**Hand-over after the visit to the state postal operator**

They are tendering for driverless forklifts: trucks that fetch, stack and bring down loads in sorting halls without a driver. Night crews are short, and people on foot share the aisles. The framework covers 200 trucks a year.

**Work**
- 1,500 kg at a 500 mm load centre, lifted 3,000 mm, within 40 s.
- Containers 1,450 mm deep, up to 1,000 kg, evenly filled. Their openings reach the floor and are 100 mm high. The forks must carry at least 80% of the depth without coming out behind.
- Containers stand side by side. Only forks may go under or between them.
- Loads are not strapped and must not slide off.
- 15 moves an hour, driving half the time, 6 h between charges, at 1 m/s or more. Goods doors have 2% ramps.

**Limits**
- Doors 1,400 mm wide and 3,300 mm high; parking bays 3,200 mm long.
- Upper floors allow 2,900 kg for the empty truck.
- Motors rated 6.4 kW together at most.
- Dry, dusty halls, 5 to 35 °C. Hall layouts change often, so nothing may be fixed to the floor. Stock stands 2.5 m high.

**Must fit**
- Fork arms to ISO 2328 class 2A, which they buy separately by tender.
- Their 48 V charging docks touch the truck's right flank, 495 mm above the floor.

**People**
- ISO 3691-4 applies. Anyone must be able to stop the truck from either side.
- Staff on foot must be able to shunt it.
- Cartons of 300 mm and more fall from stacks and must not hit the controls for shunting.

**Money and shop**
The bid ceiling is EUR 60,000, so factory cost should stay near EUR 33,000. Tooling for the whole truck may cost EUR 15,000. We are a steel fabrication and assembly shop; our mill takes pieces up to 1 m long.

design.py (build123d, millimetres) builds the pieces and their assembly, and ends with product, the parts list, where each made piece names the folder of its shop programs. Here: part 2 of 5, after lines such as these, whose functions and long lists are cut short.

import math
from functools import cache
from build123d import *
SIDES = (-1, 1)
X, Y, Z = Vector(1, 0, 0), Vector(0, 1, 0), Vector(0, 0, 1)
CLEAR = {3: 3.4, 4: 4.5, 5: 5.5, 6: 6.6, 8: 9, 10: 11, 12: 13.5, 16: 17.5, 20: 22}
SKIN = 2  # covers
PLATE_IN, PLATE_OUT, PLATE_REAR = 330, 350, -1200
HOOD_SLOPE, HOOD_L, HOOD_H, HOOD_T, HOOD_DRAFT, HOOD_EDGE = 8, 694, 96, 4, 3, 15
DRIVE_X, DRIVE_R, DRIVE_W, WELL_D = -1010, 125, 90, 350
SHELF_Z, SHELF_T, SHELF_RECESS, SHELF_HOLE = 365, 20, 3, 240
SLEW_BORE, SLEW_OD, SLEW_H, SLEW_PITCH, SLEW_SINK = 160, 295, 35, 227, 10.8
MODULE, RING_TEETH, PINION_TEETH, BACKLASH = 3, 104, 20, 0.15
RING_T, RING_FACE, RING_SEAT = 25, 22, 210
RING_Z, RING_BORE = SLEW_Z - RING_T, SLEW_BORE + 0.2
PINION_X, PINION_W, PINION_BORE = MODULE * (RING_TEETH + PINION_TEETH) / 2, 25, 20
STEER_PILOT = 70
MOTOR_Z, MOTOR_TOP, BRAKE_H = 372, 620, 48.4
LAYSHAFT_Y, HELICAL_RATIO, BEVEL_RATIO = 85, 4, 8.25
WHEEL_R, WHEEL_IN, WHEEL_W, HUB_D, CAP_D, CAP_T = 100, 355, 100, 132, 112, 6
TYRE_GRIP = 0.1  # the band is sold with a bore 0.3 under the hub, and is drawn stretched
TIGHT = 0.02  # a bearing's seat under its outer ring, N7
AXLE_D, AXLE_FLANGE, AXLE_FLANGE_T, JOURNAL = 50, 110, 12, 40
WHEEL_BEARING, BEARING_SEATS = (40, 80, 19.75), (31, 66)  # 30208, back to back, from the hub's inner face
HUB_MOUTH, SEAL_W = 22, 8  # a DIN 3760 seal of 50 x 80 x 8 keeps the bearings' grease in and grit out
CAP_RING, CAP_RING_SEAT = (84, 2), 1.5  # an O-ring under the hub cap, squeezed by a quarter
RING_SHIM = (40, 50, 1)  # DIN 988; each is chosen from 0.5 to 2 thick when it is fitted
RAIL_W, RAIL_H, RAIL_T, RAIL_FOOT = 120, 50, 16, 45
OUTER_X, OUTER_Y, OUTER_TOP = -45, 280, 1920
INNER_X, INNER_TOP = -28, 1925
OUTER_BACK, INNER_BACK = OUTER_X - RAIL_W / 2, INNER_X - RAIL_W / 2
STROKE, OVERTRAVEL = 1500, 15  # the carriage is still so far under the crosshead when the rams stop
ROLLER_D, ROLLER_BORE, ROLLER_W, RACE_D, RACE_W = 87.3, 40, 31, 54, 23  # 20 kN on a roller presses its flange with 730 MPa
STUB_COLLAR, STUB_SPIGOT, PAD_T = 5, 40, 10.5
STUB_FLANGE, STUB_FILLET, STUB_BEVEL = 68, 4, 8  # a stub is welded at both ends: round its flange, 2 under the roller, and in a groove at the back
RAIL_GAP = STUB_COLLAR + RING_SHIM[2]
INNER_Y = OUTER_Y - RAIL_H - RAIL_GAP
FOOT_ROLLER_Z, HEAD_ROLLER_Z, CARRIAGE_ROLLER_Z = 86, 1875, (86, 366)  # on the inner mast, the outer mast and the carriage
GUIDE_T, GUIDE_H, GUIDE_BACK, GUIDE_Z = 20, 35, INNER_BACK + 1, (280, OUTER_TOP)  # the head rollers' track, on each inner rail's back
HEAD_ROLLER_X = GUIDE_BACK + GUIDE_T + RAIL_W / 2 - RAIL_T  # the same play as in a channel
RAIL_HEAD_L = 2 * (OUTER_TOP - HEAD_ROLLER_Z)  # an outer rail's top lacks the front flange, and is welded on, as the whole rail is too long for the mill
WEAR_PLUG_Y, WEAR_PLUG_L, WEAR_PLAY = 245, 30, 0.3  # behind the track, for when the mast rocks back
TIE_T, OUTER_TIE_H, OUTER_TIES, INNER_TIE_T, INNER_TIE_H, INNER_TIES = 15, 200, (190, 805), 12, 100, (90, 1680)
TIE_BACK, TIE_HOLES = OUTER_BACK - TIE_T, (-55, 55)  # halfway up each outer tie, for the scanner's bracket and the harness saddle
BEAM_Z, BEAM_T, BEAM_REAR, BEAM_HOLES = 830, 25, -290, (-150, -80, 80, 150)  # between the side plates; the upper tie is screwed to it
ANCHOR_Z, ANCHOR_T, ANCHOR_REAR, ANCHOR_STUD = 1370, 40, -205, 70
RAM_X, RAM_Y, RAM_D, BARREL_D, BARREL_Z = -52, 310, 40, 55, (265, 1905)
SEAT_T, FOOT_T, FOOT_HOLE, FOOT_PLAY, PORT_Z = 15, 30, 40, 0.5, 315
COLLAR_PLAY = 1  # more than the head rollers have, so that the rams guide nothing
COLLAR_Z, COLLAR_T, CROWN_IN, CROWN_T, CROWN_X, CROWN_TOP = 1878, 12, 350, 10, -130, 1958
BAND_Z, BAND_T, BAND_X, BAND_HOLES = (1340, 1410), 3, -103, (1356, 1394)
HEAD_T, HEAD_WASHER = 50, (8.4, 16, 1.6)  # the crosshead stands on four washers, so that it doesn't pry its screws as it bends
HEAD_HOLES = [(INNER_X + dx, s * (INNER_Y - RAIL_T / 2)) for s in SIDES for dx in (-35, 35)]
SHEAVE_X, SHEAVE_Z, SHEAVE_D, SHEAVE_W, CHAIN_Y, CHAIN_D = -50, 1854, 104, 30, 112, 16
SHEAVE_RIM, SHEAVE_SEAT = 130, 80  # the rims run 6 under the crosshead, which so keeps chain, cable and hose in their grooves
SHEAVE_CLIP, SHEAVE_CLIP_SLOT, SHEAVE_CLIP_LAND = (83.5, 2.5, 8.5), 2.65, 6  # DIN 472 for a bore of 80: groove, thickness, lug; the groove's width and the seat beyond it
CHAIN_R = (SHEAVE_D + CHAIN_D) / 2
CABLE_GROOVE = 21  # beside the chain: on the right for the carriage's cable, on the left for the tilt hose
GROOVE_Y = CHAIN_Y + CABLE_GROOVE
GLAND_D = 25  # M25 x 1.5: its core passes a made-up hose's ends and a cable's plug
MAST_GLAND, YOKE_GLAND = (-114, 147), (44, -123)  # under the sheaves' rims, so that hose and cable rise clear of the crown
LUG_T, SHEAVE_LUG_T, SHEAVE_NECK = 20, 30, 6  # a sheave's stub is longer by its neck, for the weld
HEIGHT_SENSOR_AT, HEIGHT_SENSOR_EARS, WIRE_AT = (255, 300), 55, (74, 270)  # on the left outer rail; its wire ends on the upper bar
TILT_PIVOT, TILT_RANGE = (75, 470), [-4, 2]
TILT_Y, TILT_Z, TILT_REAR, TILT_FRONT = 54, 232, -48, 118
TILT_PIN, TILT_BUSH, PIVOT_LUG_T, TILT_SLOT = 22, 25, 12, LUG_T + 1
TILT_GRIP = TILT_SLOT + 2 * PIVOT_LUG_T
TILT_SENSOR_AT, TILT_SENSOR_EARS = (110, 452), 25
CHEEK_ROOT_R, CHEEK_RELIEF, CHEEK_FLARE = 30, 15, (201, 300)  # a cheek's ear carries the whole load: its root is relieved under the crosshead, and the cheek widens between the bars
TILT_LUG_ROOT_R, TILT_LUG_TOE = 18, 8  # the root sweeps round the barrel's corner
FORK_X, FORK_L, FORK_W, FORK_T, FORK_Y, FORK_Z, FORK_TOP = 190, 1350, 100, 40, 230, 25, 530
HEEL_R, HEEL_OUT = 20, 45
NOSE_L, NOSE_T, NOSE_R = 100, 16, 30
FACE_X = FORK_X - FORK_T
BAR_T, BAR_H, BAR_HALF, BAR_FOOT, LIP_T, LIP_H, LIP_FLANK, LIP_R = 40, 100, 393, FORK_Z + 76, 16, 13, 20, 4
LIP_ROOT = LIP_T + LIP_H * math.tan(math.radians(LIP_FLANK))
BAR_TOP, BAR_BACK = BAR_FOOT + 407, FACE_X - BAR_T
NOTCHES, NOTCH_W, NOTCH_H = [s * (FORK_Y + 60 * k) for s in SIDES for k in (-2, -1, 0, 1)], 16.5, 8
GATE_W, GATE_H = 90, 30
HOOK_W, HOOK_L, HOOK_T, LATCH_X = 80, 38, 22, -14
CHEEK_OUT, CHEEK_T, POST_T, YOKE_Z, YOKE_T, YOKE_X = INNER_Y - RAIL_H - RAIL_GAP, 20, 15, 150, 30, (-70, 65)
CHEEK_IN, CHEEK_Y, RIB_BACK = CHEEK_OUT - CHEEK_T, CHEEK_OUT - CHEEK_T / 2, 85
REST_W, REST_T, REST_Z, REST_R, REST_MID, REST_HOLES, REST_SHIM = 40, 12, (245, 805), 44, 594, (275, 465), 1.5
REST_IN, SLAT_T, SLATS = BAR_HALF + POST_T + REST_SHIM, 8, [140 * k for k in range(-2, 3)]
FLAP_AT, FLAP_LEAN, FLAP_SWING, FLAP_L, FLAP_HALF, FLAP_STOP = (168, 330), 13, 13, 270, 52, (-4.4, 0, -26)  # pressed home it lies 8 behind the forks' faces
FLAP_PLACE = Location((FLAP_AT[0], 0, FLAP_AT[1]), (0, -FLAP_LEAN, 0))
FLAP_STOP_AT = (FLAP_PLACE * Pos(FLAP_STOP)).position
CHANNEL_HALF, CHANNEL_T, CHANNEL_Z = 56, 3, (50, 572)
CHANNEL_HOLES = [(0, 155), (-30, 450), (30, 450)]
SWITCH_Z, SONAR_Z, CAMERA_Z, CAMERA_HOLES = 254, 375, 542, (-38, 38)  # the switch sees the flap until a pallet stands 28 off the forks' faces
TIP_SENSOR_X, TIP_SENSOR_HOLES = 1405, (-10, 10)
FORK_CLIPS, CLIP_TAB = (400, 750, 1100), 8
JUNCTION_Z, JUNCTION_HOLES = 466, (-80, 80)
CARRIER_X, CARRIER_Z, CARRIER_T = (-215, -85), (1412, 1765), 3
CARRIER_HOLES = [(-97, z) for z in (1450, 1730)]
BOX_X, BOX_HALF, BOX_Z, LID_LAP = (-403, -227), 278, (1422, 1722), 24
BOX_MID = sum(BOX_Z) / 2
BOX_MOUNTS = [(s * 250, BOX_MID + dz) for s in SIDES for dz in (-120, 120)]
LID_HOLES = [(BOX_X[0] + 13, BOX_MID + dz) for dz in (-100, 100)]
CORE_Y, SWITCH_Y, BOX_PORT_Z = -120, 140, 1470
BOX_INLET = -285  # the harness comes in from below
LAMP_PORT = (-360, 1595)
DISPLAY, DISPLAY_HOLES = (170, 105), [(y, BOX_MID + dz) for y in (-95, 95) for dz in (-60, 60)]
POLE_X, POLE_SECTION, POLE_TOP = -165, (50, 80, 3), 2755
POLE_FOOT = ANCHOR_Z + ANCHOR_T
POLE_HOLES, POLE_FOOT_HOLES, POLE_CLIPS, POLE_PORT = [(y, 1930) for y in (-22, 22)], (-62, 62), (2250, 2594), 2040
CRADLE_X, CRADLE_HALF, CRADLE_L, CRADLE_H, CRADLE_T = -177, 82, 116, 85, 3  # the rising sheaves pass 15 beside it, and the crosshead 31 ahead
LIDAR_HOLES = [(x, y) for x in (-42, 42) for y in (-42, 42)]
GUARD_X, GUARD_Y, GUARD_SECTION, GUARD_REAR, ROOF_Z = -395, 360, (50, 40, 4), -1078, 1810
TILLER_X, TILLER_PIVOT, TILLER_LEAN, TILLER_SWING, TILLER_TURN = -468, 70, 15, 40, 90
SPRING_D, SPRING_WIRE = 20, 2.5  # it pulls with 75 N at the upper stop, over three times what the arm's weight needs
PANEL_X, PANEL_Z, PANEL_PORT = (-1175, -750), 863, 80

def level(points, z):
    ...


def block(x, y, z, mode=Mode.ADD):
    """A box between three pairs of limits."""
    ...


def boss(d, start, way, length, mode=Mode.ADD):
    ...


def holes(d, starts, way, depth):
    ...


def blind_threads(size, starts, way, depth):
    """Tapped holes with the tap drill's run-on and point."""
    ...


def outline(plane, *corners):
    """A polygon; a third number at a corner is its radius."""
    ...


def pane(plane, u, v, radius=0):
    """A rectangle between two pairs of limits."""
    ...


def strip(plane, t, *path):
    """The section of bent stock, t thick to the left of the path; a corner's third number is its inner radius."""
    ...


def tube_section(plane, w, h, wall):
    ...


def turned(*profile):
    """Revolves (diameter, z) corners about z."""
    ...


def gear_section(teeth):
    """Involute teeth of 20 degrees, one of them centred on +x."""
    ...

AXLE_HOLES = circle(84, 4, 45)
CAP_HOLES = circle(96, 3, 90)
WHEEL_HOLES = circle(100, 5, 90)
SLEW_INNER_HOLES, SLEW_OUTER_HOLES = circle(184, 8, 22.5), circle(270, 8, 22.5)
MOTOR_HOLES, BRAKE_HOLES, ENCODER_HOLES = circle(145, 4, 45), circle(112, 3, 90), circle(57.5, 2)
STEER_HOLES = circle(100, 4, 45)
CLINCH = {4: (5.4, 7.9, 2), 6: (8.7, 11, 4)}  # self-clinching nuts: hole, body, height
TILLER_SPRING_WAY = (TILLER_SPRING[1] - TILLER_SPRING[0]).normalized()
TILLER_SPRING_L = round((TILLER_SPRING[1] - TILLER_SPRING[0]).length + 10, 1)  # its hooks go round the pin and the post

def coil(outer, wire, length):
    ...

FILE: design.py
def make_tiller_spring():
    skew = math.atan2(-TILLER_SPRING_WAY.X, TILLER_SPRING_WAY.Z) - math.radians(TILLER_LEAN)
    post = Vector(math.cos(skew), 0, math.sin(skew))
    with BuildPart() as spring:
        add(coil(SPRING_D, SPRING_WIRE, TILLER_SPRING_L))
        holes(12, [(0, -10, 7)], Y, 20)  # the eyes of its crossed hooks
        holes(12, [Vector(0, 0, TILLER_SPRING_L - 7) - post * SPRING_D], post, 2 * SPRING_D)
    return spring.part


# Steering gears and load wheels


def make_ring_gear():
    with BuildPart() as gear:
        extrude(gear_section(RING_TEETH), RING_FACE, dir=Z)
        boss(RING_SEAT, (0, 0, 0), Z, RING_T)
        holes(RING_BORE, [(0, 0, 0)], Z, RING_T)
        holes(CLEAR[10], level(SLEW_INNER_HOLES, 0), Z, RING_T)
    return gear.part


def pinion_blank(tip):
    bore, top = PINION_BORE, PINION_W
    with BuildPart() as blank:
        turned((bore + 1, 0), (tip, 0), (tip, top), (bore + 1, top), (bore, top - 0.5), (bore, 0.5))
    return blank.part


def make_pinion():
    with BuildPart() as gear:
        add(pinion_blank(MODULE * (PINION_TEETH + 3)))
        extrude(gear_section(PINION_TEETH), PINION_W, dir=Z, mode=Mode.INTERSECT)
        block((0, 12.8), (-3, 3), (0, PINION_W), Mode.SUBTRACT)  # keyway to DIN 6885
    return gear.part


AXLE_SHOULDER = WHEEL_IN - PLATE_OUT + BEARING_SEATS[0]
AXLE_GROOVE = WHEEL_IN - PLATE_OUT + BEARING_SEATS[1] + WHEEL_BEARING[2] + RING_SHIM[2]


def make_stub_axle():  # from the side plate's outer face
    d, inner, t, groove = AXLE_D - 0.08, OUTER_Y + 2 - PLATE_OUT, AXLE_FLANGE_T, AXLE_GROOVE
    peg, shoulder = FOOT_HOLE - FOOT_PLAY, OUTER_Y + FOOT_T + 1 - PLATE_OUT
    with BuildPart() as axle:
        turned((0, inner), (peg - 6, inner), (peg, inner + 3), (peg, shoulder), (d - 2, shoulder), (d, shoulder + 1), (d, 0), (AXLE_FLANGE, 0), (AXLE_FLANGE, t - 1), (AXLE_FLANGE - 2, t), (AXLE_D, t),
               (AXLE_D, AXLE_SHOULDER - 2), (AXLE_D - 2, AXLE_SHOULDER),  # the seal runs here, and goes on over the chamfer
               (JOURNAL, AXLE_SHOULDER), (JOURNAL, groove), (37.5, groove), (37.5, groove + 1.85), (JOURNAL, groove + 1.85), (JOURNAL, groove + 5), (JOURNAL - 2, groove + 6), (0, groove + 6))
        holes(CLEAR[12], level(AXLE_HOLES, 0), Z, t)
    return axle.part


def make_wheel_hub():
    d, seat, width = HUB_D + TYRE_GRIP, WHEEL_BEARING[1] - TIGHT, WHEEL_BEARING[2]
    (first, second), step = BEARING_SEATS, WHEEL_W - CAP_T
    ring, floor = CAP_RING[0] + 2 * CAP_RING[1], step - CAP_RING_SEAT
    with BuildPart() as hub:
        turned((118, 0), (d - 2, 0), (d, 1), (d, WHEEL_W - 1), (d - 2, WHEEL_W), (CAP_D + 0.4, WHEEL_W), (CAP_D + 0.4, step), (ring, step), (ring, floor), (seat + 1, floor), (seat, floor - 1),
               (seat, second), (72, second), (72, first + width), (seat, first + width), (seat, HUB_MOUTH + 1), (seat + 1, HUB_MOUTH), (118, HUB_MOUTH))
        blind_threads(4, level(CAP_HOLES, step), -Z, 10)
    return hub.part


def make_wheel_bearing_ring(d):  # cone or cup, from the cone's large end; without its rollers
    width, gap = WHEEL_BEARING[2], 0.1 * (d > WHEEL_BEARING[0])
    with BuildPart() as ring:
        turned((d, 0), (64 + gap, 0), (54 + gap, width), (d, width))
    return ring.part


def make_wheel_seal():  # from its air side: case, sealing lip and dust lip; without its garter spring
    d, case, w = AXLE_D, WHEEL_BEARING[1], SEAL_W
    with BuildPart() as seal:
        turned((case - 2, 0), (case, 0.8), (case, w - 0.8), (case - 2, w), (case - 8, w), (case - 8, 2.2), (d + 9, 2.2), (d + 5, 3.4), (d + 6, w - 0.4), (d + 3.6, w - 0.4),
               (d, w - 2.2), (d + 3.2, 2.2), (d, 0.8), (d, 0.3), (d + 4, 0))
    return seal.part


def make_cap_ring():
    with BuildPart() as ring:
        Torus(sum(CAP_RING) / 2, CAP_RING[1] / 2)
    return ring.part


def make_hub_cap():
    with BuildPart() as cap:
        boss(CAP_D, (0, 0, 0), Z, CAP_T)
        with Locations(*level(CAP_HOLES, CAP_T)):
            CounterSinkHole(CLEAR[4] / 2, 4.5, counter_sink_angle=90)
    return cap.part


# Outer mast


def rail(top, foot=RAIL_FOOT):
    """Rolled channel, its back on y = 0, open toward -y."""
    block((-RAIL_W / 2, RAIL_W / 2), (-RAIL_H, 0), (foot, top))
    block((RAIL_T - RAIL_W / 2, RAIL_W / 2 - RAIL_T), (-RAIL_H, -RAIL_T), (foot, top), Mode.SUBTRACT)


def outer_rail():
    with BuildPart() as channel:
        rail(OUTER_TOP - RAIL_HEAD_L)
        blind_threads(6, [(x - OUTER_X, 0, z) for x, z in CARRIER_HOLES], -Y, 12)
    return channel.part


def make_left_outer_rail():
    y, z = HEIGHT_SENSOR_AT
    with BuildPart() as channel:
        add(outer_rail())
        blind_threads(5, [(RAIL_W / 2, y - OUTER_Y, z + s * HEIGHT_SENSOR_EARS) for s in SIDES], -X, 8)
    return channel.part


def make_right_outer_rail():
    with BuildPart() as channel:
        add(mirror(outer_rail(), Plane.XZ, mode=Mode.PRIVATE))
    return channel.part


def make_rail_head():  # about the head roller's height
    half = RAIL_HEAD_L / 2
    with BuildPart() as head:
        rail(half, -half)
        block((RAIL_W / 2 - RAIL_T, RAIL_W / 2), (-RAIL_H, -RAIL_T), (-half, half), Mode.SUBTRACT)
        holes(STUB_SPIGOT, [(HEAD_ROLLER_X - OUTER_X, 0, 0)], -Y, RAIL_T)
        holes(12, [(-RAIL_W / 2, WEAR_PLUG_Y - OUTER_Y, 0)], X, RAIL_T)
    return head.part


def make_outer_tie():
    with BuildPart() as tie:
        extrude(pane(Plane.YZ, (8 - OUTER_Y, OUTER_Y - 8), (0, OUTER_TIE_H), 10), TIE_T, dir=-X)
        holes(6, [(0, y, OUTER_TIE_H / 2) for y in TIE_HOLES], -X, TIE_T)
        holes(15, [(0, y, BEAM_Z - OUTER_TIES[1]) for y in BEAM_HOLES], -X, TIE_T)
    return tie.part


def make_anchor_beam():  # its tongue reaches in between the rails, to leave metal round the chain anchors
    half = [(INNER_BACK - 4, INNER_Y - 20, 10), (OUTER_BACK, INNER_Y - 4, 5), (OUTER_BACK, OUTER_Y - 8, 0), (ANCHOR_REAR, OUTER_Y - 8, 30)]
    with BuildPart() as beam:
        extrude(outline(Plane.XY, *half, *[(x, -y, r) for x, y, r in half[::-1]]), ANCHOR_T, dir=Z)
        holes(CLEAR[16], [(SHEAVE_X - CHAIN_R, s * CHAIN_Y, 0) for s in SIDES], Z, ANCHOR_T)
        holes(8, [(POLE_X, y, 0) for y in POLE_FOOT_HOLES], Z, ANCHOR_T)
        holes(GLAND_D, [(MAST_GLAND[0], s * MAST_GLAND[1], 0) for s in SIDES], Z, ANCHOR_T)
    return beam.part


def make_mast_foot():  # it rests on the stub axle's peg
    top = BARREL_Z[0] - SEAT_T
    with BuildPart() as foot:
        extrude(outline(Plane.XZ, (OUTER_BACK + 10, 80, 10), (-30, 52, 30), (50, 52, 45), (50, 135, 40), (-8, top, 6), (OUTER_BACK + 10, top, 6)), FOOT_T / 2, both=True)
        holes(FOOT_HOLE, [(0, -FOOT_T / 2, WHEEL_R - FOOT_PLAY / 2)], Y, FOOT_T)
    return foot.part


def make_cylinder_seat():  # about the cylinder's axis
    with BuildPart() as seat:
        extrude(pane(Plane.XY, (-34, 34), (OUTER_Y - RAM_Y, RAM_Y - OUTER_Y), 5), SEAT_T, dir=-Z)
        holes(20.2, [(0, 0, 0)], -Z, SEAT_T)
        holes(8, [(34, 0, -SEAT_T / 2)], -X, 34)  # a set screw holds the barrel's spigot
    return seat.part


def make_cylinder_collar():  # about the cylinder's axis; the rail closes its mouth
    with BuildPart() as collar:
        with BuildSketch():
            Polygon((-45, OUTER_Y - RAM_Y), (45, OUTER_Y - RAM_Y), (45, CROWN_IN - RAM_Y), (-45, CROWN_IN - RAM_Y), align=None)
            Circle(BARREL_D / 2 + COLLAR_PLAY, mode=Mode.SUBTRACT)
            Rectangle(BARREL_D + 2 * COLLAR_PLAY, BARREL_D, align=(Align.CENTER, Align.MAX), mode=Mode.SUBTRACT)
        extrude(amount=COLLAR_T)
    return collar.part


def make_mast_crown():
    out, back, waist, foot = CROWN_IN + CROWN_T, CROWN_X - CROWN_T, CROWN_TOP - 58, 1850
    with BuildPart() as crown:
        extrude(strip(Plane.XY.offset(foot), CROWN_T, (0, out), (back, out, 15), (back, -out, 15), (0, -out)), CROWN_TOP - foot, dir=Z)
        extrude(outline(Plane.XZ, (back, foot), (-60, foot), (-112, waist), (back, waist)), out, both=True, mode=Mode.SUBTRACT)
        for z, way in ((foot, 1), (CROWN_TOP, -1)):
            extrude(outline(Plane.XZ, (0, z), (0, z + way * 14), (-14, z)), out, both=True, mode=Mode.SUBTRACT)
        holes(8, [(back, y, z) for y, z in POLE_HOLES], X, CROWN_T)
    return crown.part


BAND_BLOCK_L = RAM_Y + BARREL_D / 2 - OUTER_Y


def make_band_block():  # from the rail's back
    with BuildPart() as spacer:
        block((-15, 15), (0, BAND_BLOCK_L), ((BAND_Z[0] - BAND_Z[1]) / 2, (BAND_Z[1] - BAND_Z[0]) / 2))
        blind_threads(10, [(0, BAND_BLOCK_L, z - sum(BAND_Z) / 2) for z in BAND_HOLES], -Y, 20)
    return spacer.part


def make_cylinder_band():  # about the cylinder's axis
    r = BARREL_D / 2
    with BuildPart() as band:
        extrude(strip(Plane.XY, BAND_T, (BAND_X - RAM_X - 15, r), (r, r, r), (r, -20)), (BAND_Z[1] - BAND_Z[0]) / 2, both=True)
        holes(CLEAR[10], [(BAND_X - RAM_X, r, z - sum(BAND_Z) / 2) for z in BAND_HOLES], Y, BAND_T)
    return band.part


PAD_Z = RAIL_GAP + RACE_W
STUB_END = PAD_Z - 2  # short of the bearing's face, so that the pad clamps it on any shim


def stub_pin(face, through, *collar):
    """A bevelled spigot through the plate, a collar on its face, and the bearing's journal."""
    spigot, end = STUB_SPIGOT - 0.2, face - through + 0.5
    with BuildPart() as stub:
        turned((0, end), (spigot - 2 * STUB_BEVEL, end), (spigot, end + STUB_BEVEL), (spigot, face), *collar, (RING_SHIM[1], STUB_COLLAR), (ROLLER_BORE, STUB_COLLAR),
               (ROLLER_BORE, STUB_END - 1), (ROLLER_BORE - 2, STUB_END), (0, STUB_END))
        blind_threads(8, [(0, 0, STUB_END)], -Z, 16)
    return stub.part


def make_roller_stub():  # from the face that it is welded to
    return stub_pin(0, RAIL_T, (STUB_FLANGE, 0), (STUB_FLANGE, STUB_FILLET), (RING_SHIM[1], STUB_FILLET))


def make_sheave_stub():
    return stub_pin(-SHEAVE_NECK, SHEAVE_LUG_T, (RING_SHIM[1], -SHEAVE_NECK))


def make_thrust_pad():  # holds a roller on, and takes the side force on the rail's web; the stub's shim sets its play to 0.5
    d = RACE_D - 2
    with BuildPart() as pad:
        turned((CLEAR[8], 0), (d, 0), (d, PAD_T - 1), (d - 2, PAD_T), (18, PAD_T), (18, PAD_T - 1), (CLEAR[8], PAD_T - 5.5))
    return pad.part


# Inner mast

INNER_RAIL_TOP = INNER_TOP - HEAD_WASHER[2]


def make_left_inner_rail():
    with BuildPart() as channel:
        rail(INNER_RAIL_TOP)
        holes(STUB_SPIGOT, [(OUTER_X - INNER_X, 0, FOOT_ROLLER_Z)], -Y, RAIL_T)
        blind_threads(8, [(x - INNER_X, y - INNER_Y, INNER_RAIL_TOP) for x, y in HEAD_HOLES[2:]], -Z, 22)
    return channel.part


def make_right_inner_rail():
    with BuildPart() as channel:
        add(mirror(make_left_inner_rail(), Plane.XZ, mode=Mode.PRIVATE))
    return channel.part


def make_guide_strip():
    with BuildPart() as track:
        block((0, GUIDE_T), (-GUIDE_H / 2, GUIDE_H / 2), GUIDE_Z)
    return track.part


def make_inner_tie():  # between the tips of the rear flanges
    with BuildPart() as tie:
        block((0, INNER_TIE_T), (RAIL_H - INNER_Y, INNER_Y - RAIL_H), (0, INNER_TIE_H))
    return tie.part


def make_crosshead():  # the rated load adds 63 MPa at the lugs' welds; for that its front edge runs straight, as far forward as the rails
    half = [(INNER_BACK, 341, 25), (-16, 341, 25), (-16, 290, 10), (INNER_BACK + RAIL_W, 245, 10)]
    with BuildPart() as head:
        extrude(outline(Plane.XY, *half, *[(x, -y, r) for x, y, r in half[::-1]]), HEAD_T, dir=Z)
        holes(CLEAR[8], level(HEAD_HOLES, 0), Z, HEAD_T)
        holes(CLEAR[12], [(RAM_X, s * RAM_Y, 0) for s in SIDES], Z, HEAD_T)
    return head.part


def make_sheave_lug():  # about the sheave's axis
    rise = INNER_TOP - SHEAVE_Z
    with BuildPart() as lug:
        extrude(outline(Plane.XZ, (30, -36, 30), (72, rise), (-28, rise), (-38, -36, 30)), SHEAVE_LUG_T / 2, both=True)
        holes(STUB_SPIGOT, [(0, -SHEAVE_LUG_T / 2, 0)], Y, SHEAVE_LUG_T)
    return lug.part


def make_sheave():  # for leaf chain LH1044; its bearing sits between a shoulder and a circlip
    half, seat, rim, end = SHEAVE_W / 2, SHEAVE_SEAT - TIGHT, SHEAVE_RIM, CABLE_GROOVE + 9
    groove, slot = SHEAVE_CLIP[0], RACE_W / 2 + SHEAVE_CLIP_SLOT
    mouth = slot + SHEAVE_CLIP_LAND + 1
    with BuildPart() as sheave:
        turned((72, half), (rim, half), (rim, half - 3), (SHEAVE_D, half - 3), (SHEAVE_D, 3 - half), (rim, 3 - half), (rim, -half), (SHEAVE_D, -half),
               (SHEAVE_D, 3 - end), (rim, 3 - end), (rim, -end), (seat + 6, -end), (seat + 6, -mouth), (seat + 2, -mouth), (seat, 1 - mouth),
               (seat, -slot), (groove, -slot), (groove, -RACE_W / 2), (seat, -RACE_W / 2), (seat, RACE_W / 2), (72, RACE_W / 2))
    return sheave.part


# Carriage, backrest and forks


def carriage_bar():
    """Its lip is on top, at z = 0; its face is on x = 0."""
    extrude(outline(Plane.XZ, (0, 0), (-LIP_T, 0), (-LIP_ROOT, -LIP_H, LIP_R), (-BAR_T, -LIP_H), (-BAR_T, -BAR_H), (0, -BAR_H)), BAR_HALF, both=True)


def make_upper_bar():
    with BuildPart() as bar:
        carriage_bar()
        for y in NOTCHES:
            block((-BAR_T, 0), (y - NOTCH_W / 2, y + NOTCH_W / 2), (-NOTCH_H, 0), Mode.SUBTRACT)
        blind_threads(5, [(-BAR_T, TILT_SENSOR_AT[0], TILT_SENSOR_AT[1] + s * TILT_SENSOR_EARS - BAR_TOP) for s in SIDES], X, 11)
        blind_threads(5, [(-BAR_T, y, JUNCTION_Z - BAR_TOP) for y in JUNCTION_HOLES], X, 11)
        blind_threads(6, [(-BAR_T, WIRE_AT[1], TILT_PIVOT[1] - BAR_TOP)], X, 14)
        blind_threads(8, [(0, y, z - BAR_TOP) for y, z in CHANNEL_HOLES[1:]], -X, 16)
    return bar.part


def make_lower_bar():  # drawn lip up, fitted lip down
    with BuildPart() as bar:
        carriage_bar()
        block((-BAR_T, 0), (-GATE_W / 2, GATE_W / 2), (-GATE_H, 0), Mode.SUBTRACT)  # the forks' lower hooks go in here
        blind_threads(8, [(0, 0, BAR_FOOT - CHANNEL_HOLES[0][1])], -X, 16)
    return bar.part


def make_carriage_post():
    with BuildPart() as post:
        block((BAR_BACK, FACE_X), (-POST_T / 2, POST_T / 2), (BAR_FOOT, BAR_TOP))
        holes(12, [(FACE_X - BAR_T / 2, -POST_T / 2, z) for z in REST_HOLES], Y, POST_T)
    return post.part


def make_carriage_cheek():
    top, back, (x, z) = INNER_TOP - STROKE - OVERTRAVEL, YOKE_X[0], TILT_PIVOT
    with BuildPart() as cheek:
        extrude(outline(Plane.XZ, (back, RAIL_FOOT, 25), (20, RAIL_FOOT, 25), (RIB_BACK, 130, 30), (RIB_BACK, CHEEK_FLARE[0], 30), (x + 27, CHEEK_FLARE[1], 30), (x + 27, z + 27, 26), (x - 27, z + 27, 26),
                        (x - 33, top - CHEEK_RELIEF, CHEEK_ROOT_R), (-10, top, 15), (back, top, 15)), CHEEK_T / 2, both=True)
        holes(STUB_SPIGOT, [(INNER_X, -CHEEK_T / 2, up) for up in CARRIAGE_ROLLER_Z], Y, CHEEK_T)
        holes(TILT_BUSH, [(x, -CHEEK_T / 2, z)], Y, CHEEK_T)
    return cheek.part


def make_chain_yoke():
    with BuildPart() as yoke:
        block(YOKE_X, (-CHEEK_IN, CHEEK_IN), (0, YOKE_T))
        holes(CLEAR[16], [(SHEAVE_X + CHAIN_R, s * CHAIN_Y, 0) for s in SIDES], Z, YOKE_T)
        holes(GLAND_D, [(*YOKE_GLAND, 0)], Z, YOKE_T)
    return yoke.part


def make_carriage_tie():
    with BuildPart() as tie:
        block((60, 72), (-CHEEK_IN, CHEEK_IN), (300, 400))
    return tie.part


def make_tilt_lug():  # about its pin; it stands on the yoke
    foot, back = YOKE_Z + YOKE_T - TILT_Z, YOKE_X[0] - TILT_REAR
    with BuildPart() as lug:
        extrude(outline(Plane.XZ, (back, foot), (85, foot), (85, foot + TILT_LUG_TOE), (23, foot + TILT_LUG_TOE, TILT_LUG_ROOT_R), (23, 24, 21), (back, 24, 21)), LUG_T / 2, both=True)
        holes(TILT_BUSH, [(0, -LUG_T / 2, 0)], Y, LUG_T)
    return lug.part


def make_pivot_lug():  # on the upper bar's back, one each side of a cheek
    (x, z), foot, top = TILT_PIVOT, BAR_TOP - BAR_H + 6, BAR_TOP - LIP_H - 2
    with BuildPart() as lug:
        extrude(outline(Plane.XZ, (BAR_BACK, foot), (BAR_BACK, top), (x - 25, top, 22), (x - 25, z - 20, 22)), PIVOT_LUG_T / 2, both=True)
        holes(TILT_PIN, [(x, -PIVOT_LUG_T / 2, z)], Y, PIVOT_LUG_T)
    return lug.part


def make_tilt_rib():  # it links the bars, and laps their backs
    low, high, front = BAR_FOOT + BAR_H, BAR_TOP - BAR_H, FACE_X - 2
    with BuildPart() as rib:
        extrude(outline(Plane.XZ, (BAR_BACK, low - 55), (BAR_BACK, low), (front, low), (front, high), (BAR_BACK, high), (BAR_BACK, high + 22),
                        (RIB_BACK, high + 22, 15), (RIB_BACK, low - 55, 15)), LUG_T / 2, both=True)
        holes(TILT_BUSH, [(TILT_FRONT, -LUG_T / 2, TILT_Z)], Y, LUG_T)
    return rib.part


def make_tilt_pin():  # from under its head
    d, (groove, t, lug), seat = TILT_PIN - 0.04, CIRCLIP[TILT_PIN], -TILT_GRIP - PIN_PLAY
    with BuildPart() as pin:
        turned((0, 5), (28, 5), (30, 4), (30, 0), (d, 0), (d, seat), (groove, seat), (groove, seat - t - 0.1), (d, seat - t - 0.1), (d, seat - 4), (d - 2, seat - 5), (0, seat - 5))
    return pin.part


def make_backrest_hoop():
    out, (foot, top) = REST_IN + REST_T, REST_Z
    with BuildPart() as hoop:
        extrude(strip(Plane.YZ, REST_T, (out, foot), (out, top, REST_R), (-out, top, REST_R), (-out, foot)), REST_W / 2, both=True)
        holes(CLEAR[12], [(0, -out, z) for z in REST_HOLES], Y, 2 * out)
    return hoop.part


def make_backrest_rail():
    with BuildPart() as bar:
        block((-REST_W / 2, REST_W / 2), (-REST_IN, REST_IN), (REST_MID, REST_MID + REST_T))
    return bar.part


def make_backrest_slat():
    with BuildPart() as bar:
        block((-REST_W / 2, REST_W / 2), (-SLAT_T / 2, SLAT_T / 2), (REST_MID + REST_T, REST_Z[1] - REST_T))
    return bar.part

def make_fork():  # forged in one piece with an upset heel; its maker taps the flanks on the neutral axis
    tip, top, middle, back = FORK_X + FORK_L, FORK_Z + FORK_T, FORK_Z + FORK_T / 2, FACE_X - HOOK_L
    with BuildPart() as fork:
        extrude(outline(Plane.XZ, (FACE_X, FORK_TOP), (FACE_X, FORK_Z, HEEL_OUT), (tip - NOSE_L, FORK_Z), (tip, top - NOSE_T), (tip, top), (FORK_X, top, HEEL_R), (FORK_X, FORK_TOP)), FORK_W / 2, both=True)
        extrude(outline(Plane.XY, (0, -FORK_W / 2), (tip, -FORK_W / 2, NOSE_R), (tip, FORK_W / 2, NOSE_R), (0, FORK_W / 2)), FORK_TOP, dir=Z, mode=Mode.INTERSECT)
        for lip, up in ((BAR_TOP, 1), (BAR_FOOT - 1, -1)):  # the hooks
            toe = lip - up * (LIP_H - 1)
            extrude(outline(Plane.XZ, (FACE_X, lip), (FACE_X - LIP_T - 0.3, lip), (FACE_X - LIP_ROOT, toe, LIP_R), (back, toe), (back, lip + up * HOOK_T), (FACE_X, lip + up * HOOK_T)), HOOK_W / 2, both=True)
        holes(20, [(FACE_X + LATCH_X, 0, FORK_TOP)], -Z, HOOK_T - 2)
        holes(15, [(FACE_X + LATCH_X, 0, FORK_TOP)], -Z, HOOK_T + LIP_H)
        for s in SIDES:
            blind_threads(4, [(TIP_SENSOR_X + x, s * FORK_W / 2, middle) for x in TIP_SENSOR_HOLES], -s * Y, 10)
            blind_threads(4, [(x, s * FORK_W / 2, middle) for x in FORK_CLIPS], -s * Y, 8)
    return fork.part


def make_sensor_channel():
    t, half, (foot, top) = CHANNEL_T, CHANNEL_HALF, CHANNEL_Z
    with BuildPart() as channel:
        extrude(strip(Plane.XY.offset(foot), t, (FORK_X - 3, half), (FACE_X, half, t), (FACE_X, -half, t), (FORK_X - 3, -half)), top - foot, dir=Z)
        holes(CLEAR[8], [(FACE_X, y, z) for y, z in CHANNEL_HOLES], X, t)
        holes(18, [(FACE_X, 0, z) for z in (SWITCH_Z, SONAR_Z)], X, t)
        holes(CLEAR[4], [(FACE_X, y, CAMERA_Z) for y in CAMERA_HOLES], X, t)
        extrude(pane(Plane.YZ.offset(FACE_X), (-30, 30), (CAMERA_Z - 14, CAMERA_Z + 14), 4), t, dir=X, mode=Mode.SUBTRACT)
        holes(8.1, [(FLAP_AT[0], -half, FLAP_AT[1]), FLAP_STOP_AT - Y * half], Y, 2 * half)
    return channel.part


FLAP_FACE, FLAP_BACK, FLAP_TOP, FLAP_SPRING_DOWN = 14, -11.5, 10, 180
FLAP_SPRING_D, FLAP_WIRE = 20, 1.4


def make_pallet_flap():  # about its pivot
    half, out, home = FLAP_HALF, Vector(FLAP_STOP), Vector(FLAP_STOP).rotate(Axis.Y, -FLAP_SWING)
    with BuildPart() as flap:
        extrude(strip(Plane.XY.offset(FLAP_TOP), SKIN, (FLAP_BACK, -half), (FLAP_FACE, -half, SKIN), (FLAP_FACE, half, SKIN), (FLAP_BACK, half)), FLAP_L + FLAP_TOP, dir=-Z)
        holes(8.2, [(0, -half, 0)], Y, 2 * half)
        holes(8 + round((home - out).length, 1), [(out + home) / 2 - Y * half], Y, 2 * half)  # the stop pin ends the swing both ways
        holes(CLINCH[6][0], [(FLAP_FACE, 0, -FLAP_SPRING_DOWN)], -X, SKIN)
    return flap.part


FLAP_SPRING = [Vector(FACE_X + CHANNEL_T, *CHANNEL_HOLES[0]), (FLAP_PLACE * Pos(FLAP_FACE - SKIN, 0, -FLAP_SPRING_DOWN)).position]
FLAP_SPRING_WAY = (FLAP_SPRING[1] - FLAP_SPRING[0]).normalized()
FLAP_SPRING_ENDS = [FLAP_SPRING_D / 2 * math.tan(math.radians(FLAP_SPRING_WAY.get_angle(seat))) for seat in (X, FLAP_PLACE.x_axis.direction)]  # its rims touch the slanting seats
FLAP_SPRING_L = round((FLAP_SPRING[1] - FLAP_SPRING[0]).length - sum(FLAP_SPRING_ENDS), 1)


def make_flap_spring():
    return coil(FLAP_SPRING_D, FLAP_WIRE, FLAP_SPRING_L)


# Equipment box and lidar pole


def make_box_carrier():
    t, out, (back, front), (foot, top) = CARRIER_T, OUTER_Y + CARRIER_T, CARRIER_X, CARRIER_Z
    with BuildPart() as carrier:
        extrude(strip(Plane.XY.offset(foot), t, (front, out), (back, out, t), (back, -out, t), (front, -out)), top - foot, dir=Z)
        holes(CLEAR[6], [(x, -out, z) for x, z in CARRIER_HOLES], Y, 2 * out)
        holes(CLINCH[6][0], [(back, y, z) for y, z in BOX_MOUNTS], X, t)
        extrude(pane(Plane.YZ.offset(back), (-90, 90), (BOX_PORT_Z - 22, BOX_PORT_Z + 22), 20), t, dir=X, mode=Mode.SUBTRACT)
    return carrier.part


def box_unit_holes(y):
    return [(y + dy, BOX_MID + 40 + dz) for dy in (-60, 60) for dz in (-68, 68)]


def make_equipment_box():
    t, bend, half, (back, front), (foot, top) = SKIN, 2 * SKIN, BOX_HALF, BOX_X, BOX_Z
    with BuildPart() as box:
        extrude(strip(Plane.XY.offset(foot + bend), t, (back, -half), (front, -half, t), (front, half, t), (back, half)), top - foot - 2 * bend, dir=Z)
        extrude(strip(Plane.XZ, t, (back, foot), (front, foot, t), (front, top, t), (back, top)), half - bend, both=True)
        holes(CLEAR[6], [(front, y, z) for y, z in BOX_MOUNTS], -X, t)
        holes(CLINCH[4][0], [(front, y, z) for at in (CORE_Y, SWITCH_Y) for y, z in box_unit_holes(at)], -X, t)
        holes(CLINCH[4][0], [(x, -half, z) for x, z in LID_HOLES], Y, 2 * half)
        holes(12, [(LAMP_PORT[0], -half, LAMP_PORT[1])], Y, 2 * half)
        extrude(pane(Plane.YZ.offset(front), (-90, 90), (BOX_PORT_Z - 22, BOX_PORT_Z + 22), 20), t, dir=-X, mode=Mode.SUBTRACT)
        holes(PANEL_PORT, [(BOX_INLET, 0, foot)], Z, t)
    return box.part


def make_box_lid():
    t, half, back, (foot, top) = SKIN, BOX_HALF + SKIN, BOX_X[0] - 2 * SKIN, BOX_Z
    with BuildPart() as lid:
        extrude(strip(Plane.XY.offset(foot), t, (BOX_X[0] + LID_LAP, half), (back, half, t), (back, -half, t), (BOX_X[0] + LID_LAP, -half)), top - foot, dir=Z)
        holes(CLEAR[4], [(x, -half, z) for x, z in LID_HOLES], Y, 2 * half)
        holes(CLEAR[4], [(back, y, z) for y, z in DISPLAY_HOLES], X, t)
        extrude(pane(Plane.YZ.offset(back), (-DISPLAY[0] / 2, DISPLAY[0] / 2), (BOX_MID - DISPLAY[1] / 2, BOX_MID + DISPLAY[1] / 2), 3), t, dir=X, mode=Mode.SUBTRACT)
    return lid.part


POLE_PLATE_T = 8


def make_lidar_pole():
    w, h, wall = POLE_SECTION
    with BuildPart() as pole:
        extrude(tube_section(Plane.XY.offset(POLE_TOP), *POLE_SECTION), POLE_TOP - POLE_FOOT - POLE_PLATE_T, dir=-Z)
        holes(CLEAR[8], [(w / 2, y, z) for y, z in POLE_HOLES], -X, wall)
        holes(16, [(-w / 2, y, z) for y, z in POLE_HOLES], X, wall)  # the screws go in through these
        holes(3, [(w / 2, y, z) for z in POLE_CLIPS for y in (-22, 22)], -X, wall)
        holes(20, [(w / 2, 0, POLE_PORT)], -X, wall)  # the lidar's cable goes in here and comes out at the box
        holes(20, [(-w / 2, 0, BOX_PORT_Z)], X, wall)
    return pole.part


def make_pole_foot():
    with BuildPart() as foot:
        extrude(pane(Plane.XY, (-32, 30), (-76, 76), 8), POLE_PLATE_T, dir=Z)
        holes(CLEAR[8], [(0, y, 0) for y in POLE_FOOT_HOLES], Z, POLE_PLATE_T)
        holes(12, [(0, 0, 0)], Z, POLE_PLATE_T)
    return foot.part


LIDAR_PORT, LIDAR_PORT_D = (38, -64), 16


def make_lidar_cradle():
    t, half, end = CRADLE_T, CRADLE_HALF, CRADLE_L / 2
    with BuildPart() as cradle:
        extrude(strip(Plane.YZ, t, (-half, CRADLE_H), (-half, 0, t), (half, 0, t), (half, CRADLE_H)), end, both=True)
        for s in SIDES:
            extrude(outline(Plane.XZ, (s * end, 35), (s * end, CRADLE_H), (s * (end - 18), CRADLE_H)), half, both=True, mode=Mode.SUBTRACT)
        with BuildSketch(Plane.XZ):
            with Locations(*[(x, 58) for x in (-26, -8, 10)]):
                SlotOverall(36, 7, rotation=-60)
        extrude(amount=half, both=True, mode=Mode.SUBTRACT)
        holes(CLEAR[5], level(LIDAR_HOLES, 0), Z, t)
        holes(12, [(POLE_X - CRADLE_X, 0, 0)], Z, t)  # vents the pole
        holes(LIDAR_PORT_D, [(*LIDAR_PORT, 0)], Z, t)
    return cradle.part


# Standard parts

CAP_HEAD = {3: (5.5, 2.5), 4: (7, 3), 5: (8.5, 4), 6: (10, 5), 8: (13, 6), 10: (16, 8), 12: (18, 10)}  # head, key
BUTTON_HEAD = {3: (5.7, 1.65, 2), 4: (7.6, 2.2, 2.5), 6: (10.5, 3.3, 4), 10: (17.5, 5.5, 6)}  # head, height, key
CIRCLIP = {22: (21, 1.2, 4.2), 25: (23.9, 1.2, 4.4), 40: (37.5, 1.75, 6)}  # DIN 471: groove, thickness, lug
E_CLIP = {8: (6, 0.7), 10: (8, 1)}  # DIN 6799: groove, thickness
PIN_PLAY = 0.7  # endwise, for bent and welded cheeks and their coat
POST_H, WIRE_POST_H = 28, 40


def hexagon(flats, z, height, mode=Mode.ADD):
    with BuildSketch(Plane.XY.offset(z)) as sketch:
        RegularPolygon(flats / 2, 6, major_radius=False, rotation=30)
    extrude(sketch.sketch, height, mode=mode)


@cache
def make_cap_screw(d, length):
    head, key = CAP_HEAD[d]
    with BuildPart() as screw:
        turned((0, -length), (0.8 * d, -length), (d, 0.1 * d - length), (d, 0), (head, 0), (head, 0.9 * d), (head - 0.2 * d, d), (0, d))
        hexagon(key, d, -0.55 * d, Mode.SUBTRACT)
    return screw.part


@cache
def make_button_screw(d, length):
    head, high, key = BUTTON_HEAD[d]
    with BuildPart() as screw:
        turned((0, -length), (0.8 * d, -length), (d, 0.1 * d - length), (d, 0), (head, 0), (head, 0.15 * high), (0.85 * head, 0.55 * high), (0.5 * head, high), (0, high))
        hexagon(key, high, -0.6 * high, Mode.SUBTRACT)
    return screw.part


@cache
def make_countersunk_screw(d, length):
    with BuildPart() as screw:
        turned((0, -length), (0.8 * d, -length), (d, 0.1 * d - length), (d, -0.62 * d), (2.24 * d, 0), (0, 0))
        hexagon(0.625 * d, 0, -0.44 * d, Mode.SUBTRACT)
    return screw.part


def make_set_screw():
    with BuildPart() as screw:
        turned((0, -25), (5.5, -25), (8, -23.75), (8, 0), (0, 0))
        hexagon(4, 0, -5, Mode.SUBTRACT)
    return screw.part


def make_wear_plug():  # from its brass tip
    with BuildPart() as plug:
        turned((0, 0), (9, 0), (9, 1.5), (12, 3), (12, WEAR_PLUG_L), (0, WEAR_PLUG_L))
        hexagon(6, WEAR_PLUG_L, -6, Mode.SUBTRACT)
    return plug.part


@cache
def make_hexagon_bolt(d, flats, head, length):
    with BuildPart() as bolt:
        hexagon(flats, 0, head)
        boss(d, (0, 0, 0), -Z, length)
    return bolt.part


@cache
def make_nut(d, flats, high):
    with BuildPart() as nut:
        hexagon(flats, 0, high)
        holes(d, [(0, 0, 0)], Z, high)
    return nut.part


@cache
def make_lock_nut(d, flats, high, whole):
    with BuildPart() as nut:
        add(make_nut(d, flats, high))
        turned((d, high), (0.94 * flats, high), (0.8 * flats, whole), (d, whole))
    return nut.part


@cache
def make_ring(bore, outside, width):  # also the rings of bearings, without their balls or rollers
    """A washer, or one ring of a bearing."""
    with BuildPart() as ring:
        turned((bore, 0), (outside, 0), (outside, width), (bore, width))
    return ring.part


@cache
def make_circlip(d):
    groove, t, lug = CIRCLIP[d]
    with BuildPart() as ring:
        with BuildSketch():
            with Locations((0, 0.14 * lug)):
                Circle(groove / 2 + 0.55 * lug)
            Rectangle(2.6 * lug, groove / 2 + 0.8 * lug, align=(Align.CENTER, Align.MAX))
            Circle(groove / 2 + lug, mode=Mode.INTERSECT)
            Circle(groove / 2, mode=Mode.SUBTRACT)
            Rectangle(0.8 * lug, d, align=(Align.CENTER, Align.MAX), mode=Mode.SUBTRACT)
        extrude(amount=t)
    return ring.part


def make_sheave_circlip():
    groove, t, lug = SHEAVE_CLIP
    with BuildPart() as ring:
        with BuildSketch():
            Circle(groove / 2)
            with Locations((0, -0.18 * lug)):
                Circle(groove / 2 - 0.64 * lug, mode=Mode.SUBTRACT)
            Rectangle(4.4 * lug, groove / 2, align=(Align.CENTER, Align.MAX))
            Circle(groove / 2, mode=Mode.INTERSECT)
            Circle(groove / 2 - lug, mode=Mode.SUBTRACT)
            Rectangle(2.4 * lug, groove, align=(Align.CENTER, Align.MAX), mode=Mode.SUBTRACT)
        extrude(amount=t)
    return ring.part


@cache
def make_e_clip(d):
    groove, t = E_CLIP[d]
    with BuildPart() as clip:
        add(make_ring(groove, 2 * groove, t))
        block((0, groove), (-0.425 * groove, 0.425 * groove), (0, t), Mode.SUBTRACT)
    return clip.part


@cache
def make_headed_pin(d, grip):
    groove, t = E_CLIP[d]
    shank, seat = d - 0.04, -grip - PIN_PLAY
    with BuildPart() as pin:
        turned((0, 3), (d + 3, 3), (d + 4, 2.5), (d + 4, 0), (shank, 0), (shank, seat), (groove, seat), (groove, seat - t - 0.1), (shank, seat - t - 0.1), (shank, seat - 3), (d - 1, seat - 3.5), (0, seat - 3.5))
    return pin.part


@cache
def make_standoff(d, flats, high, stud):
    with BuildPart() as standoff:
        hexagon(flats, 0, high)
        boss(d, (0, 0, 0), -Z, stud)
        holes(d, [(0, 0, high)], -Z, min(high - 2, 2 * d))
    return standoff.part


@cache
def make_clinch_nut(d):
    shank, body, high = CLINCH[d]
    with BuildPart() as nut:
        turned((d, -0.9), (shank, -0.9), (shank, 0), (body, 0), (body, high), (d, high))
    return nut.part


def make_anchor_post(high):
    with BuildPart() as post:
        boss(6, (0, 0, -12), Z, 12 + high)
        hexagon(10, 0, 3)
        boss(9, (0, 0, high), -Z, 2)
    return post.part


def make_latch_pin():  # body, sprung pin and knob as one
    with BuildPart() as latch:
        turned((0, -HOOK_T - 7), (13, -HOOK_T - 7), (14, -HOOK_T - 6.5), (14, 3 - HOOK_T), (20, 3 - HOOK_T), (20, 0), (0, 0))
        hexagon(22, 0, 6)
        turned((0, 6), (10, 6), (12, 14), (19, 17), (19, 23), (14, 26), (0, 26))
    return latch.part


def make_chain_anchor():
    with BuildPart() as anchor:
        boss(16, (0, 0, -ANCHOR_STUD), Z, ANCHOR_STUD + 20)
        extrude(outline(Plane.XZ, (-9, 20), (9, 20), (9, 60, 8), (-9, 60, 8)), 13, both=True)
        for y in (-6, 6):
            block((-9, 9), (y - 2.2, y + 2.2), (36, 60), Mode.SUBTRACT)  # the chain's plates lie in these, on a pin with a cotter
        boss(6, (0, -15, 50), Y, 30)
    return anchor.part


def make_grommet(hole, bore, t):
    with BuildPart() as grommet:
        turned((bore, -t - 2), (hole + 1, -t - 2), (hole + min(3, hole / 6), -t), (hole, -t), (hole, 0), (hole + 5, 0), (hole + 4, 2), (bore, 2))
    return grommet.part


def make_cable_gland():  # it closes round a cable or hose and grips it, so that no plug or fitting takes the pull
    with BuildPart() as gland:
        boss(GLAND_D, (0, 0, -10), Z, 10)
        hexagon(27, 0, 14)
        turned((0, 14), (26, 14), (18, 22), (0, 22))
        holes(10.2, [(0, 0, -10)], Z, 32)
    return gland.part


def make_hood_sleeve():  # the screw clamps this, and the hood floats
    with BuildPart() as sleeve:
        turned((6.4, -HOOD_T), (8.5, -HOOD_T), (8.5, 0), (18, 0), (18, 1.5), (6.4, 1.5))
    return sleeve.part


def make_tube_plug():
    w, h, wall = GUARD_SECTION
    with BuildPart() as plug:
        extrude(pane(Plane.XY, (-w / 2, w / 2), (-h / 2, h / 2), 2 * wall), 4, dir=Z)
        extrude(pane(Plane.XY, (wall - w / 2, w / 2 - wall), (wall - h / 2, h / 2 - wall), wall), 14, dir=-Z)
    return plug.part



CASE_Y, CROWN_WHEEL_Y, WHEEL_SEAT_Y, STAGE_Z, SOCKET_Z = (50, 135), LAYSHAFT_Y + 9.5, 25, (264, 282), 338


def make_gearbox_housing():
    with BuildPart() as case:
        boss(170, (0, CASE_Y[0], DRIVE_R), Y, CASE_Y[1] - CASE_Y[0])
        extrude(outline(Plane.XZ.offset(-CASE_Y[0]), (-60, 170), (60, 170), (45, 258), (-45, 258)), 70, dir=Y)
        boss(152, (0, LAYSHAFT_Y, 256), Z, 38)
        boss(110, (0, 0, 256), Z, 38)
        boss(RING_SEAT, (0, 0, RING_Z - 20), Z, 20)
        turned((0, RING_Z), (SLEW_BORE - 0.08, RING_Z), (SLEW_BORE - 0.08, MOTOR_Z - 1), (SLEW_BORE - 2, MOTOR_Z), (0, MOTOR_Z))
        holes(154, [(0, 70, DRIVE_R)], Y, 46)  # oil room of the bevel stage
        holes(45.1, [(0, CASE_Y[0], DRIVE_R)], Y, 79)
        holes(24.1, [(0, LAYSHAFT_Y, 190)], Z, 100)
        holes(140, [(0, LAYSHAFT_Y, STAGE_Z[0] - 0.3)], Z, 18.6)  # oil room of the helical stage
        holes(38, [(0, 0, STAGE_Z[0] - 0.3)], Z, 18.6)
        holes(32.1, [(0, 0, STAGE_Z[1])], Z, MOTOR_Z - STAGE_Z[1])
        holes(110.05, [(0, 0, MOTOR_Z)], -Z, 5)
        holes(10, level(SLEW_INNER_HOLES, RING_Z), -Z, 19)
        holes(8, level(MOTOR_HOLES, MOTOR_Z), -Z, 20)
    return case.part


def make_gearbox_output():  # hub, shaft and crown wheel; the gearbox's wheels are drawn without teeth, and its bearings left out
    with BuildPart() as shaft:
        boss(60, (0, WHEEL_SEAT_Y, 0), -Y, 15)
        boss(130, (0, WHEEL_SEAT_Y, 0), Y, 20)
        boss(45, (0, WHEEL_SEAT_Y, 0), Y, 103.7)
        boss(62, (0, WHEEL_SEAT_Y, 0), Y, CASE_Y[0] - WHEEL_SEAT_Y - 0.3)
        boss(150, (0, CROWN_WHEEL_Y, 0), Y, 16)
        boss(62, (0, CROWN_WHEEL_Y, 0), Y, 115.7 - CROWN_WHEEL_Y)
        holes(12, [(x, WHEEL_SEAT_Y, z) for x, z in WHEEL_HOLES], Y, 20)
    return shaft.part


def make_gearbox_layshaft():  # helical wheel and bevel pinion
    with BuildPart() as shaft:
        turned((0, 180), (14, 180), (18, 199), (18, 203), (24, 203), (24, STAGE_Z[0]), (135, STAGE_Z[0]), (135, STAGE_Z[1]), (24, STAGE_Z[1]), (24, 289.7), (0, 289.7))
    return shaft.part


def make_gearbox_input():
    with BuildPart() as shaft:
        turned((0, STAGE_Z[0]), (34, STAGE_Z[0]), (34, STAGE_Z[1]), (32, STAGE_Z[1]), (32, 365), (20, 365), (20, SOCKET_Z), (0, SOCKET_Z))
        block((0, 12.8), (-3, 3), (SOCKET_Z, 365), Mode.SUBTRACT)
    return shaft.part


def make_motor_stator():
    with BuildPart() as motor:
        extrude(pane(Plane.XY.offset(MOTOR_Z), (-65, 65), (-65, 65), 14), 14, dir=Z)
        boss(110, (0, 0, MOTOR_Z), -Z, 4)
        boss(128, (0, 0, MOTOR_Z), Z, MOTOR_TOP - MOTOR_Z)
        with Locations((0, 0, 490)):
            with PolarLocations(64, 24):
                Box(10, 8, 170, mode=Mode.SUBTRACT)  # cooling ribs
        block((-95, -55), (-35, 35), (555, 605))  # terminal box
        holes(81, [(0, 0, 419.7)], Z, 150.6)
        holes(20.1, [(0, 0, MOTOR_Z - 4)], Z, 260)
        holes(CLEAR[8], level(MOTOR_HOLES, MOTOR_Z), Z, 14)
        holes(6, level(BRAKE_HOLES, MOTOR_TOP), -Z, 16)
    return motor.part


def make_motor_rotor():
    with BuildPart() as rotor:
        turned((0, SOCKET_Z + 1), (20, SOCKET_Z + 1), (20, 420), (80, 420), (80, 570), (20, 570), (20, MOTOR_TOP + 75), (0, MOTOR_TOP + 75))
        for z in (SOCKET_Z + 3, MOTOR_TOP + 1):
            block((6.5, 12.5), (-3, 3), (z, z + 20))  # keys for gearbox and brake
    return rotor.part


def make_brake_body():
    with BuildPart() as brake:
        turned((38, 9.2), (128, 9.2), (128, 16), (124, 16), (124, 16.5), (128, 16.5), (128, BRAKE_H), (38, BRAKE_H))
        for x, y in BRAKE_HOLES:
            boss(10, (x, y, 0), Z, 10)
        holes(6.4, level(BRAKE_HOLES, 0), Z, BRAKE_H)
        holes(4, level(ENCODER_HOLES, BRAKE_H), -Z, 12)
        block((60, 78), (-8, 8), (26, 42))
        boss(8, (74, 0, 42), Z, 70)  # hand release, for towing
    return brake.part


def make_brake_disc():
    with BuildPart() as disc:
        turned((20, 0.1), (98, 0.1), (98, 9.1), (34, 9.1), (34, 22), (20, 22))
        block((0, 12.8), (-3, 3), (0, 22), Mode.SUBTRACT)
    return disc.part


def make_encoder():
    with BuildPart() as encoder:
        turned((36, 0), (68, 0), (68, 5), (46, 5), (46, 30), (0, 30), (0, 28), (20.2, 28), (20.2, 4.2), (36, 4.2))
        block((-8, 8), (20, 32), (10, 26))  # M12 socket
        holes(CLEAR[4], level(ENCODER_HOLES, 0), Z, 5)
    return encoder.part


def make_drive_wheel_centre():  # z points from its seat to the screws' heads
    edge = WHEEL_SEAT_Y - DRIVE_W / 2
    with BuildPart() as centre:
        turned((60.06, 0), (150, 0), (170, -8), (176, edge), (200, edge), (200, edge + DRIVE_W), (176, edge + DRIVE_W), (168, 26), (150, 18), (60.06, 18))
        holes(CLEAR[12], level(WHEEL_HOLES, 0), Z, 18)
    return centre.part


@cache
def make_tyre(bore, d, width):
    with BuildPart() as tyre:
        revolve(outline(Plane.XZ, (bore / 2, 0), (d / 2, 1, 6), (d / 2, width - 1, 6), (bore / 2, width)), Axis.Z)
    return tyre.part


def make_slewing_inner_ring():
    with BuildPart() as ring:
        turned((SLEW_BORE, 0), (SLEW_PITCH - 0.1, 0), (SLEW_PITCH - 0.1, 10), (SLEW_PITCH + 14, SLEW_H / 2), (SLEW_PITCH - 0.1, SLEW_H - 10), (SLEW_PITCH - 0.1, SLEW_H), (SLEW_BORE, SLEW_H))
        with Locations(*level(SLEW_INNER_HOLES, SLEW_H)):
            CounterBoreHole(CLEAR[10] / 2, 8.75, SLEW_SINK)
    return ring.part


def make_slewing_outer_ring():
    with BuildPart() as ring:
        turned((SLEW_OD, SLEW_H - 0.5), (SLEW_OD, 0), (SLEW_PITCH, 0), (SLEW_PITCH, 10), (SLEW_PITCH + 14.1, SLEW_H / 2), (SLEW_PITCH, SLEW_H - 10), (SLEW_PITCH, SLEW_H), (SLEW_OD - 1, SLEW_H))
        holes(10, level(SLEW_OUTER_HOLES, 0), Z, SLEW_H)
    return ring.part


PINION_Z = RING_Z - 1 - SHELF_Z - SHELF_T  # under the steering motor's flange


def make_steering_motor():  # from its flange
    with BuildPart() as motor:
        extrude(pane(Plane.XY, (-45, 45), (-45, 45), 8), 12, dir=Z)
        turned((0, -49), (56, -49), (56, -SHELF_T), (STEER_PILOT - 2, -SHELF_T), (STEER_PILOT - 0.04, 1 - SHELF_T), (STEER_PILOT - 0.04, 0), (80, 0), (80, 105), (0, 105))
        extrude(pane(Plane.XY.offset(105), (-30, 30), (-30, 30), 7), 110, dir=Z)
        boss(56, (0, 0, 215), Z, 28)  # encoder cap
        block((28, 44), (-14, 14), (180, 208))  # sockets
        holes(25.1, [(0, 0, -49)], Z, 70)
        holes(50, [(0, 0, 20)], Z, 20)
        holes(CLEAR[6], level(STEER_HOLES, 0), Z, 12)
    return motor.part


def make_steering_shaft():
    end, shoulder = PINION_Z + 0.5, PINION_Z + PINION_W
    with BuildPart() as shaft:
        turned((0, end), (PINION_BORE - 1, end), (PINION_BORE, end + 0.5), (PINION_BORE, shoulder), (25, shoulder), (25, 20.2), (49, 20.2), (49, 39.8), (0, 39.8))  # up to the last planet carrier
        block((6.5, 12.5), (-3, 3), (end + 2, end + 22))  # key
        holes(6, [(0, 0, end)], Z, 16)
    return shaft.part


# Hydraulics

RAM_FOOT, RAM_COLLAR = 335, 25


def make_lift_barrel():
    foot, top = BARREL_Z
    gland = RAM_FOOT + RAM_COLLAR + STROKE
    with BuildPart() as barrel:
        turned((0, foot - 14), (18, foot - 14), (20, foot - 13), (20, foot), (BARREL_D, foot), (BARREL_D, top - 2), (BARREL_D - 4, top), (RAM_D + 0.1, top),
               (RAM_D + 0.1, gland), (45, gland), (45, RAM_FOOT), (0, RAM_FOOT))
        holes(16.7, [(-BARREL_D / 2, 0, PORT_Z)], X, 14)  # G 3/8
        holes(8, [(-BARREL_D / 2, 0, PORT_Z)], X, BARREL_D / 2 + 2)
        holes(10, [(0, 0, PORT_Z - 5)], Z, RAM_FOOT - PORT_Z + 5)
    return barrel.part


def make_lift_ram():
    with BuildPart() as ram:
        turned((0, RAM_FOOT), (44.9, RAM_FOOT), (44.9, RAM_FOOT + RAM_COLLAR), (RAM_D, RAM_FOOT + RAM_COLLAR), (RAM_D, INNER_TOP), (0, INNER_TOP))
        holes(12, [(0, 0, INNER_TOP)], -Z, 30)
    return ram.part


def make_burst_valve():
    with BuildPart() as valve:
        boss(16.7, (0, 0, -12), Z, 50)
        hexagon(22, 0, 22)
        holes(8, [(0, 0, -12)], Z, 50)
    return valve.part


TILT_BASE, TILT_GLAND, TILT_PORT, TILT_BOSS = 40, 108, 31, 37  # from the rear pin; the ports' faces from the axis
TEE_UP, ELBOW_UP, FITTING_ARM, COUPLING_H = 22, GROOVE_Y - TILT_Y - TILT_BOSS, 28, 24
G_QUARTER = 13.2


def make_hose_tee():  # G 1/4 stud
    with BuildPart() as tee:
        boss(G_QUARTER, (0, 0, -12), Z, 12 + TEE_UP + 8)
        hexagon(19, 0, 8)
        boss(14, (0, -FITTING_ARM, TEE_UP), Y, 2 * FITTING_ARM)
        holes(6, [(0, 0, -12)], Z, 12 + TEE_UP)
        holes(6.4, [(0, -FITTING_ARM, TEE_UP)], Y, 2 * FITTING_ARM)
    return tee.part


def make_hose_elbow():  # G 1/4 stud
    with BuildPart() as elbow:
        boss(G_QUARTER, (0, 0, -12), Z, 12 + ELBOW_UP + 8)
        hexagon(19, 0, 5)
        boss(14, (0, 0, ELBOW_UP), X, FITTING_ARM)
        holes(5, [(0, 0, -12)], Z, 12 + ELBOW_UP + 2)
        holes(4.8, [(0, 0, ELBOW_UP)], X, FITTING_ARM)
    return elbow.part


@cache
def make_port_fitting(d, high, bore=0):
    """A hose coupling, plug or sensor with a G 1/4 stud."""
    with BuildPart() as fitting:
        boss(G_QUARTER, (0, 0, -12), Z, 12)
        hexagon(19, 0, 6)
        boss(d, (0, 0, 0), Z, high)
        if bore:
            holes(bore, [(0, 0, -12)], Z, 12 + high)
    return fitting.part


TILT_PORTS = [(Vector(TILT_PORT, 0, 0) + way * TILT_BOSS, way) for way in (Y, Z)]


def make_tilt_barrel():  # about its rear pin; its seals and guide rings are left out
    with BuildPart() as barrel:
        boss(65, (26, 0, 0), X, TILT_GLAND - 26)
        extrude(outline(Plane.XZ, (26, -21), (26, 21), (-21, 21, 20), (-21, -21, 20)), TILT_GRIP / 2, both=True)
        for point, way in TILT_PORTS:
            boss(22, point, -way, 15)
        block((-21, 26), (-TILT_SLOT / 2, TILT_SLOT / 2), (-25, 25), Mode.SUBTRACT)
        holes(50.1, [(TILT_BASE, 0, 0)], X, TILT_GLAND - TILT_BASE)
        for point, way in TILT_PORTS:
            holes(G_QUARTER, [point], -way, 13)
            holes(5, [point], -way, TILT_BOSS + 1)
        holes(6, [(TILT_PORT - 3, 0, 0)], X, TILT_BASE)
        holes(TILT_PIN, [(0, -TILT_GRIP / 2, 0)], Y, TILT_GRIP)
    return barrel.part
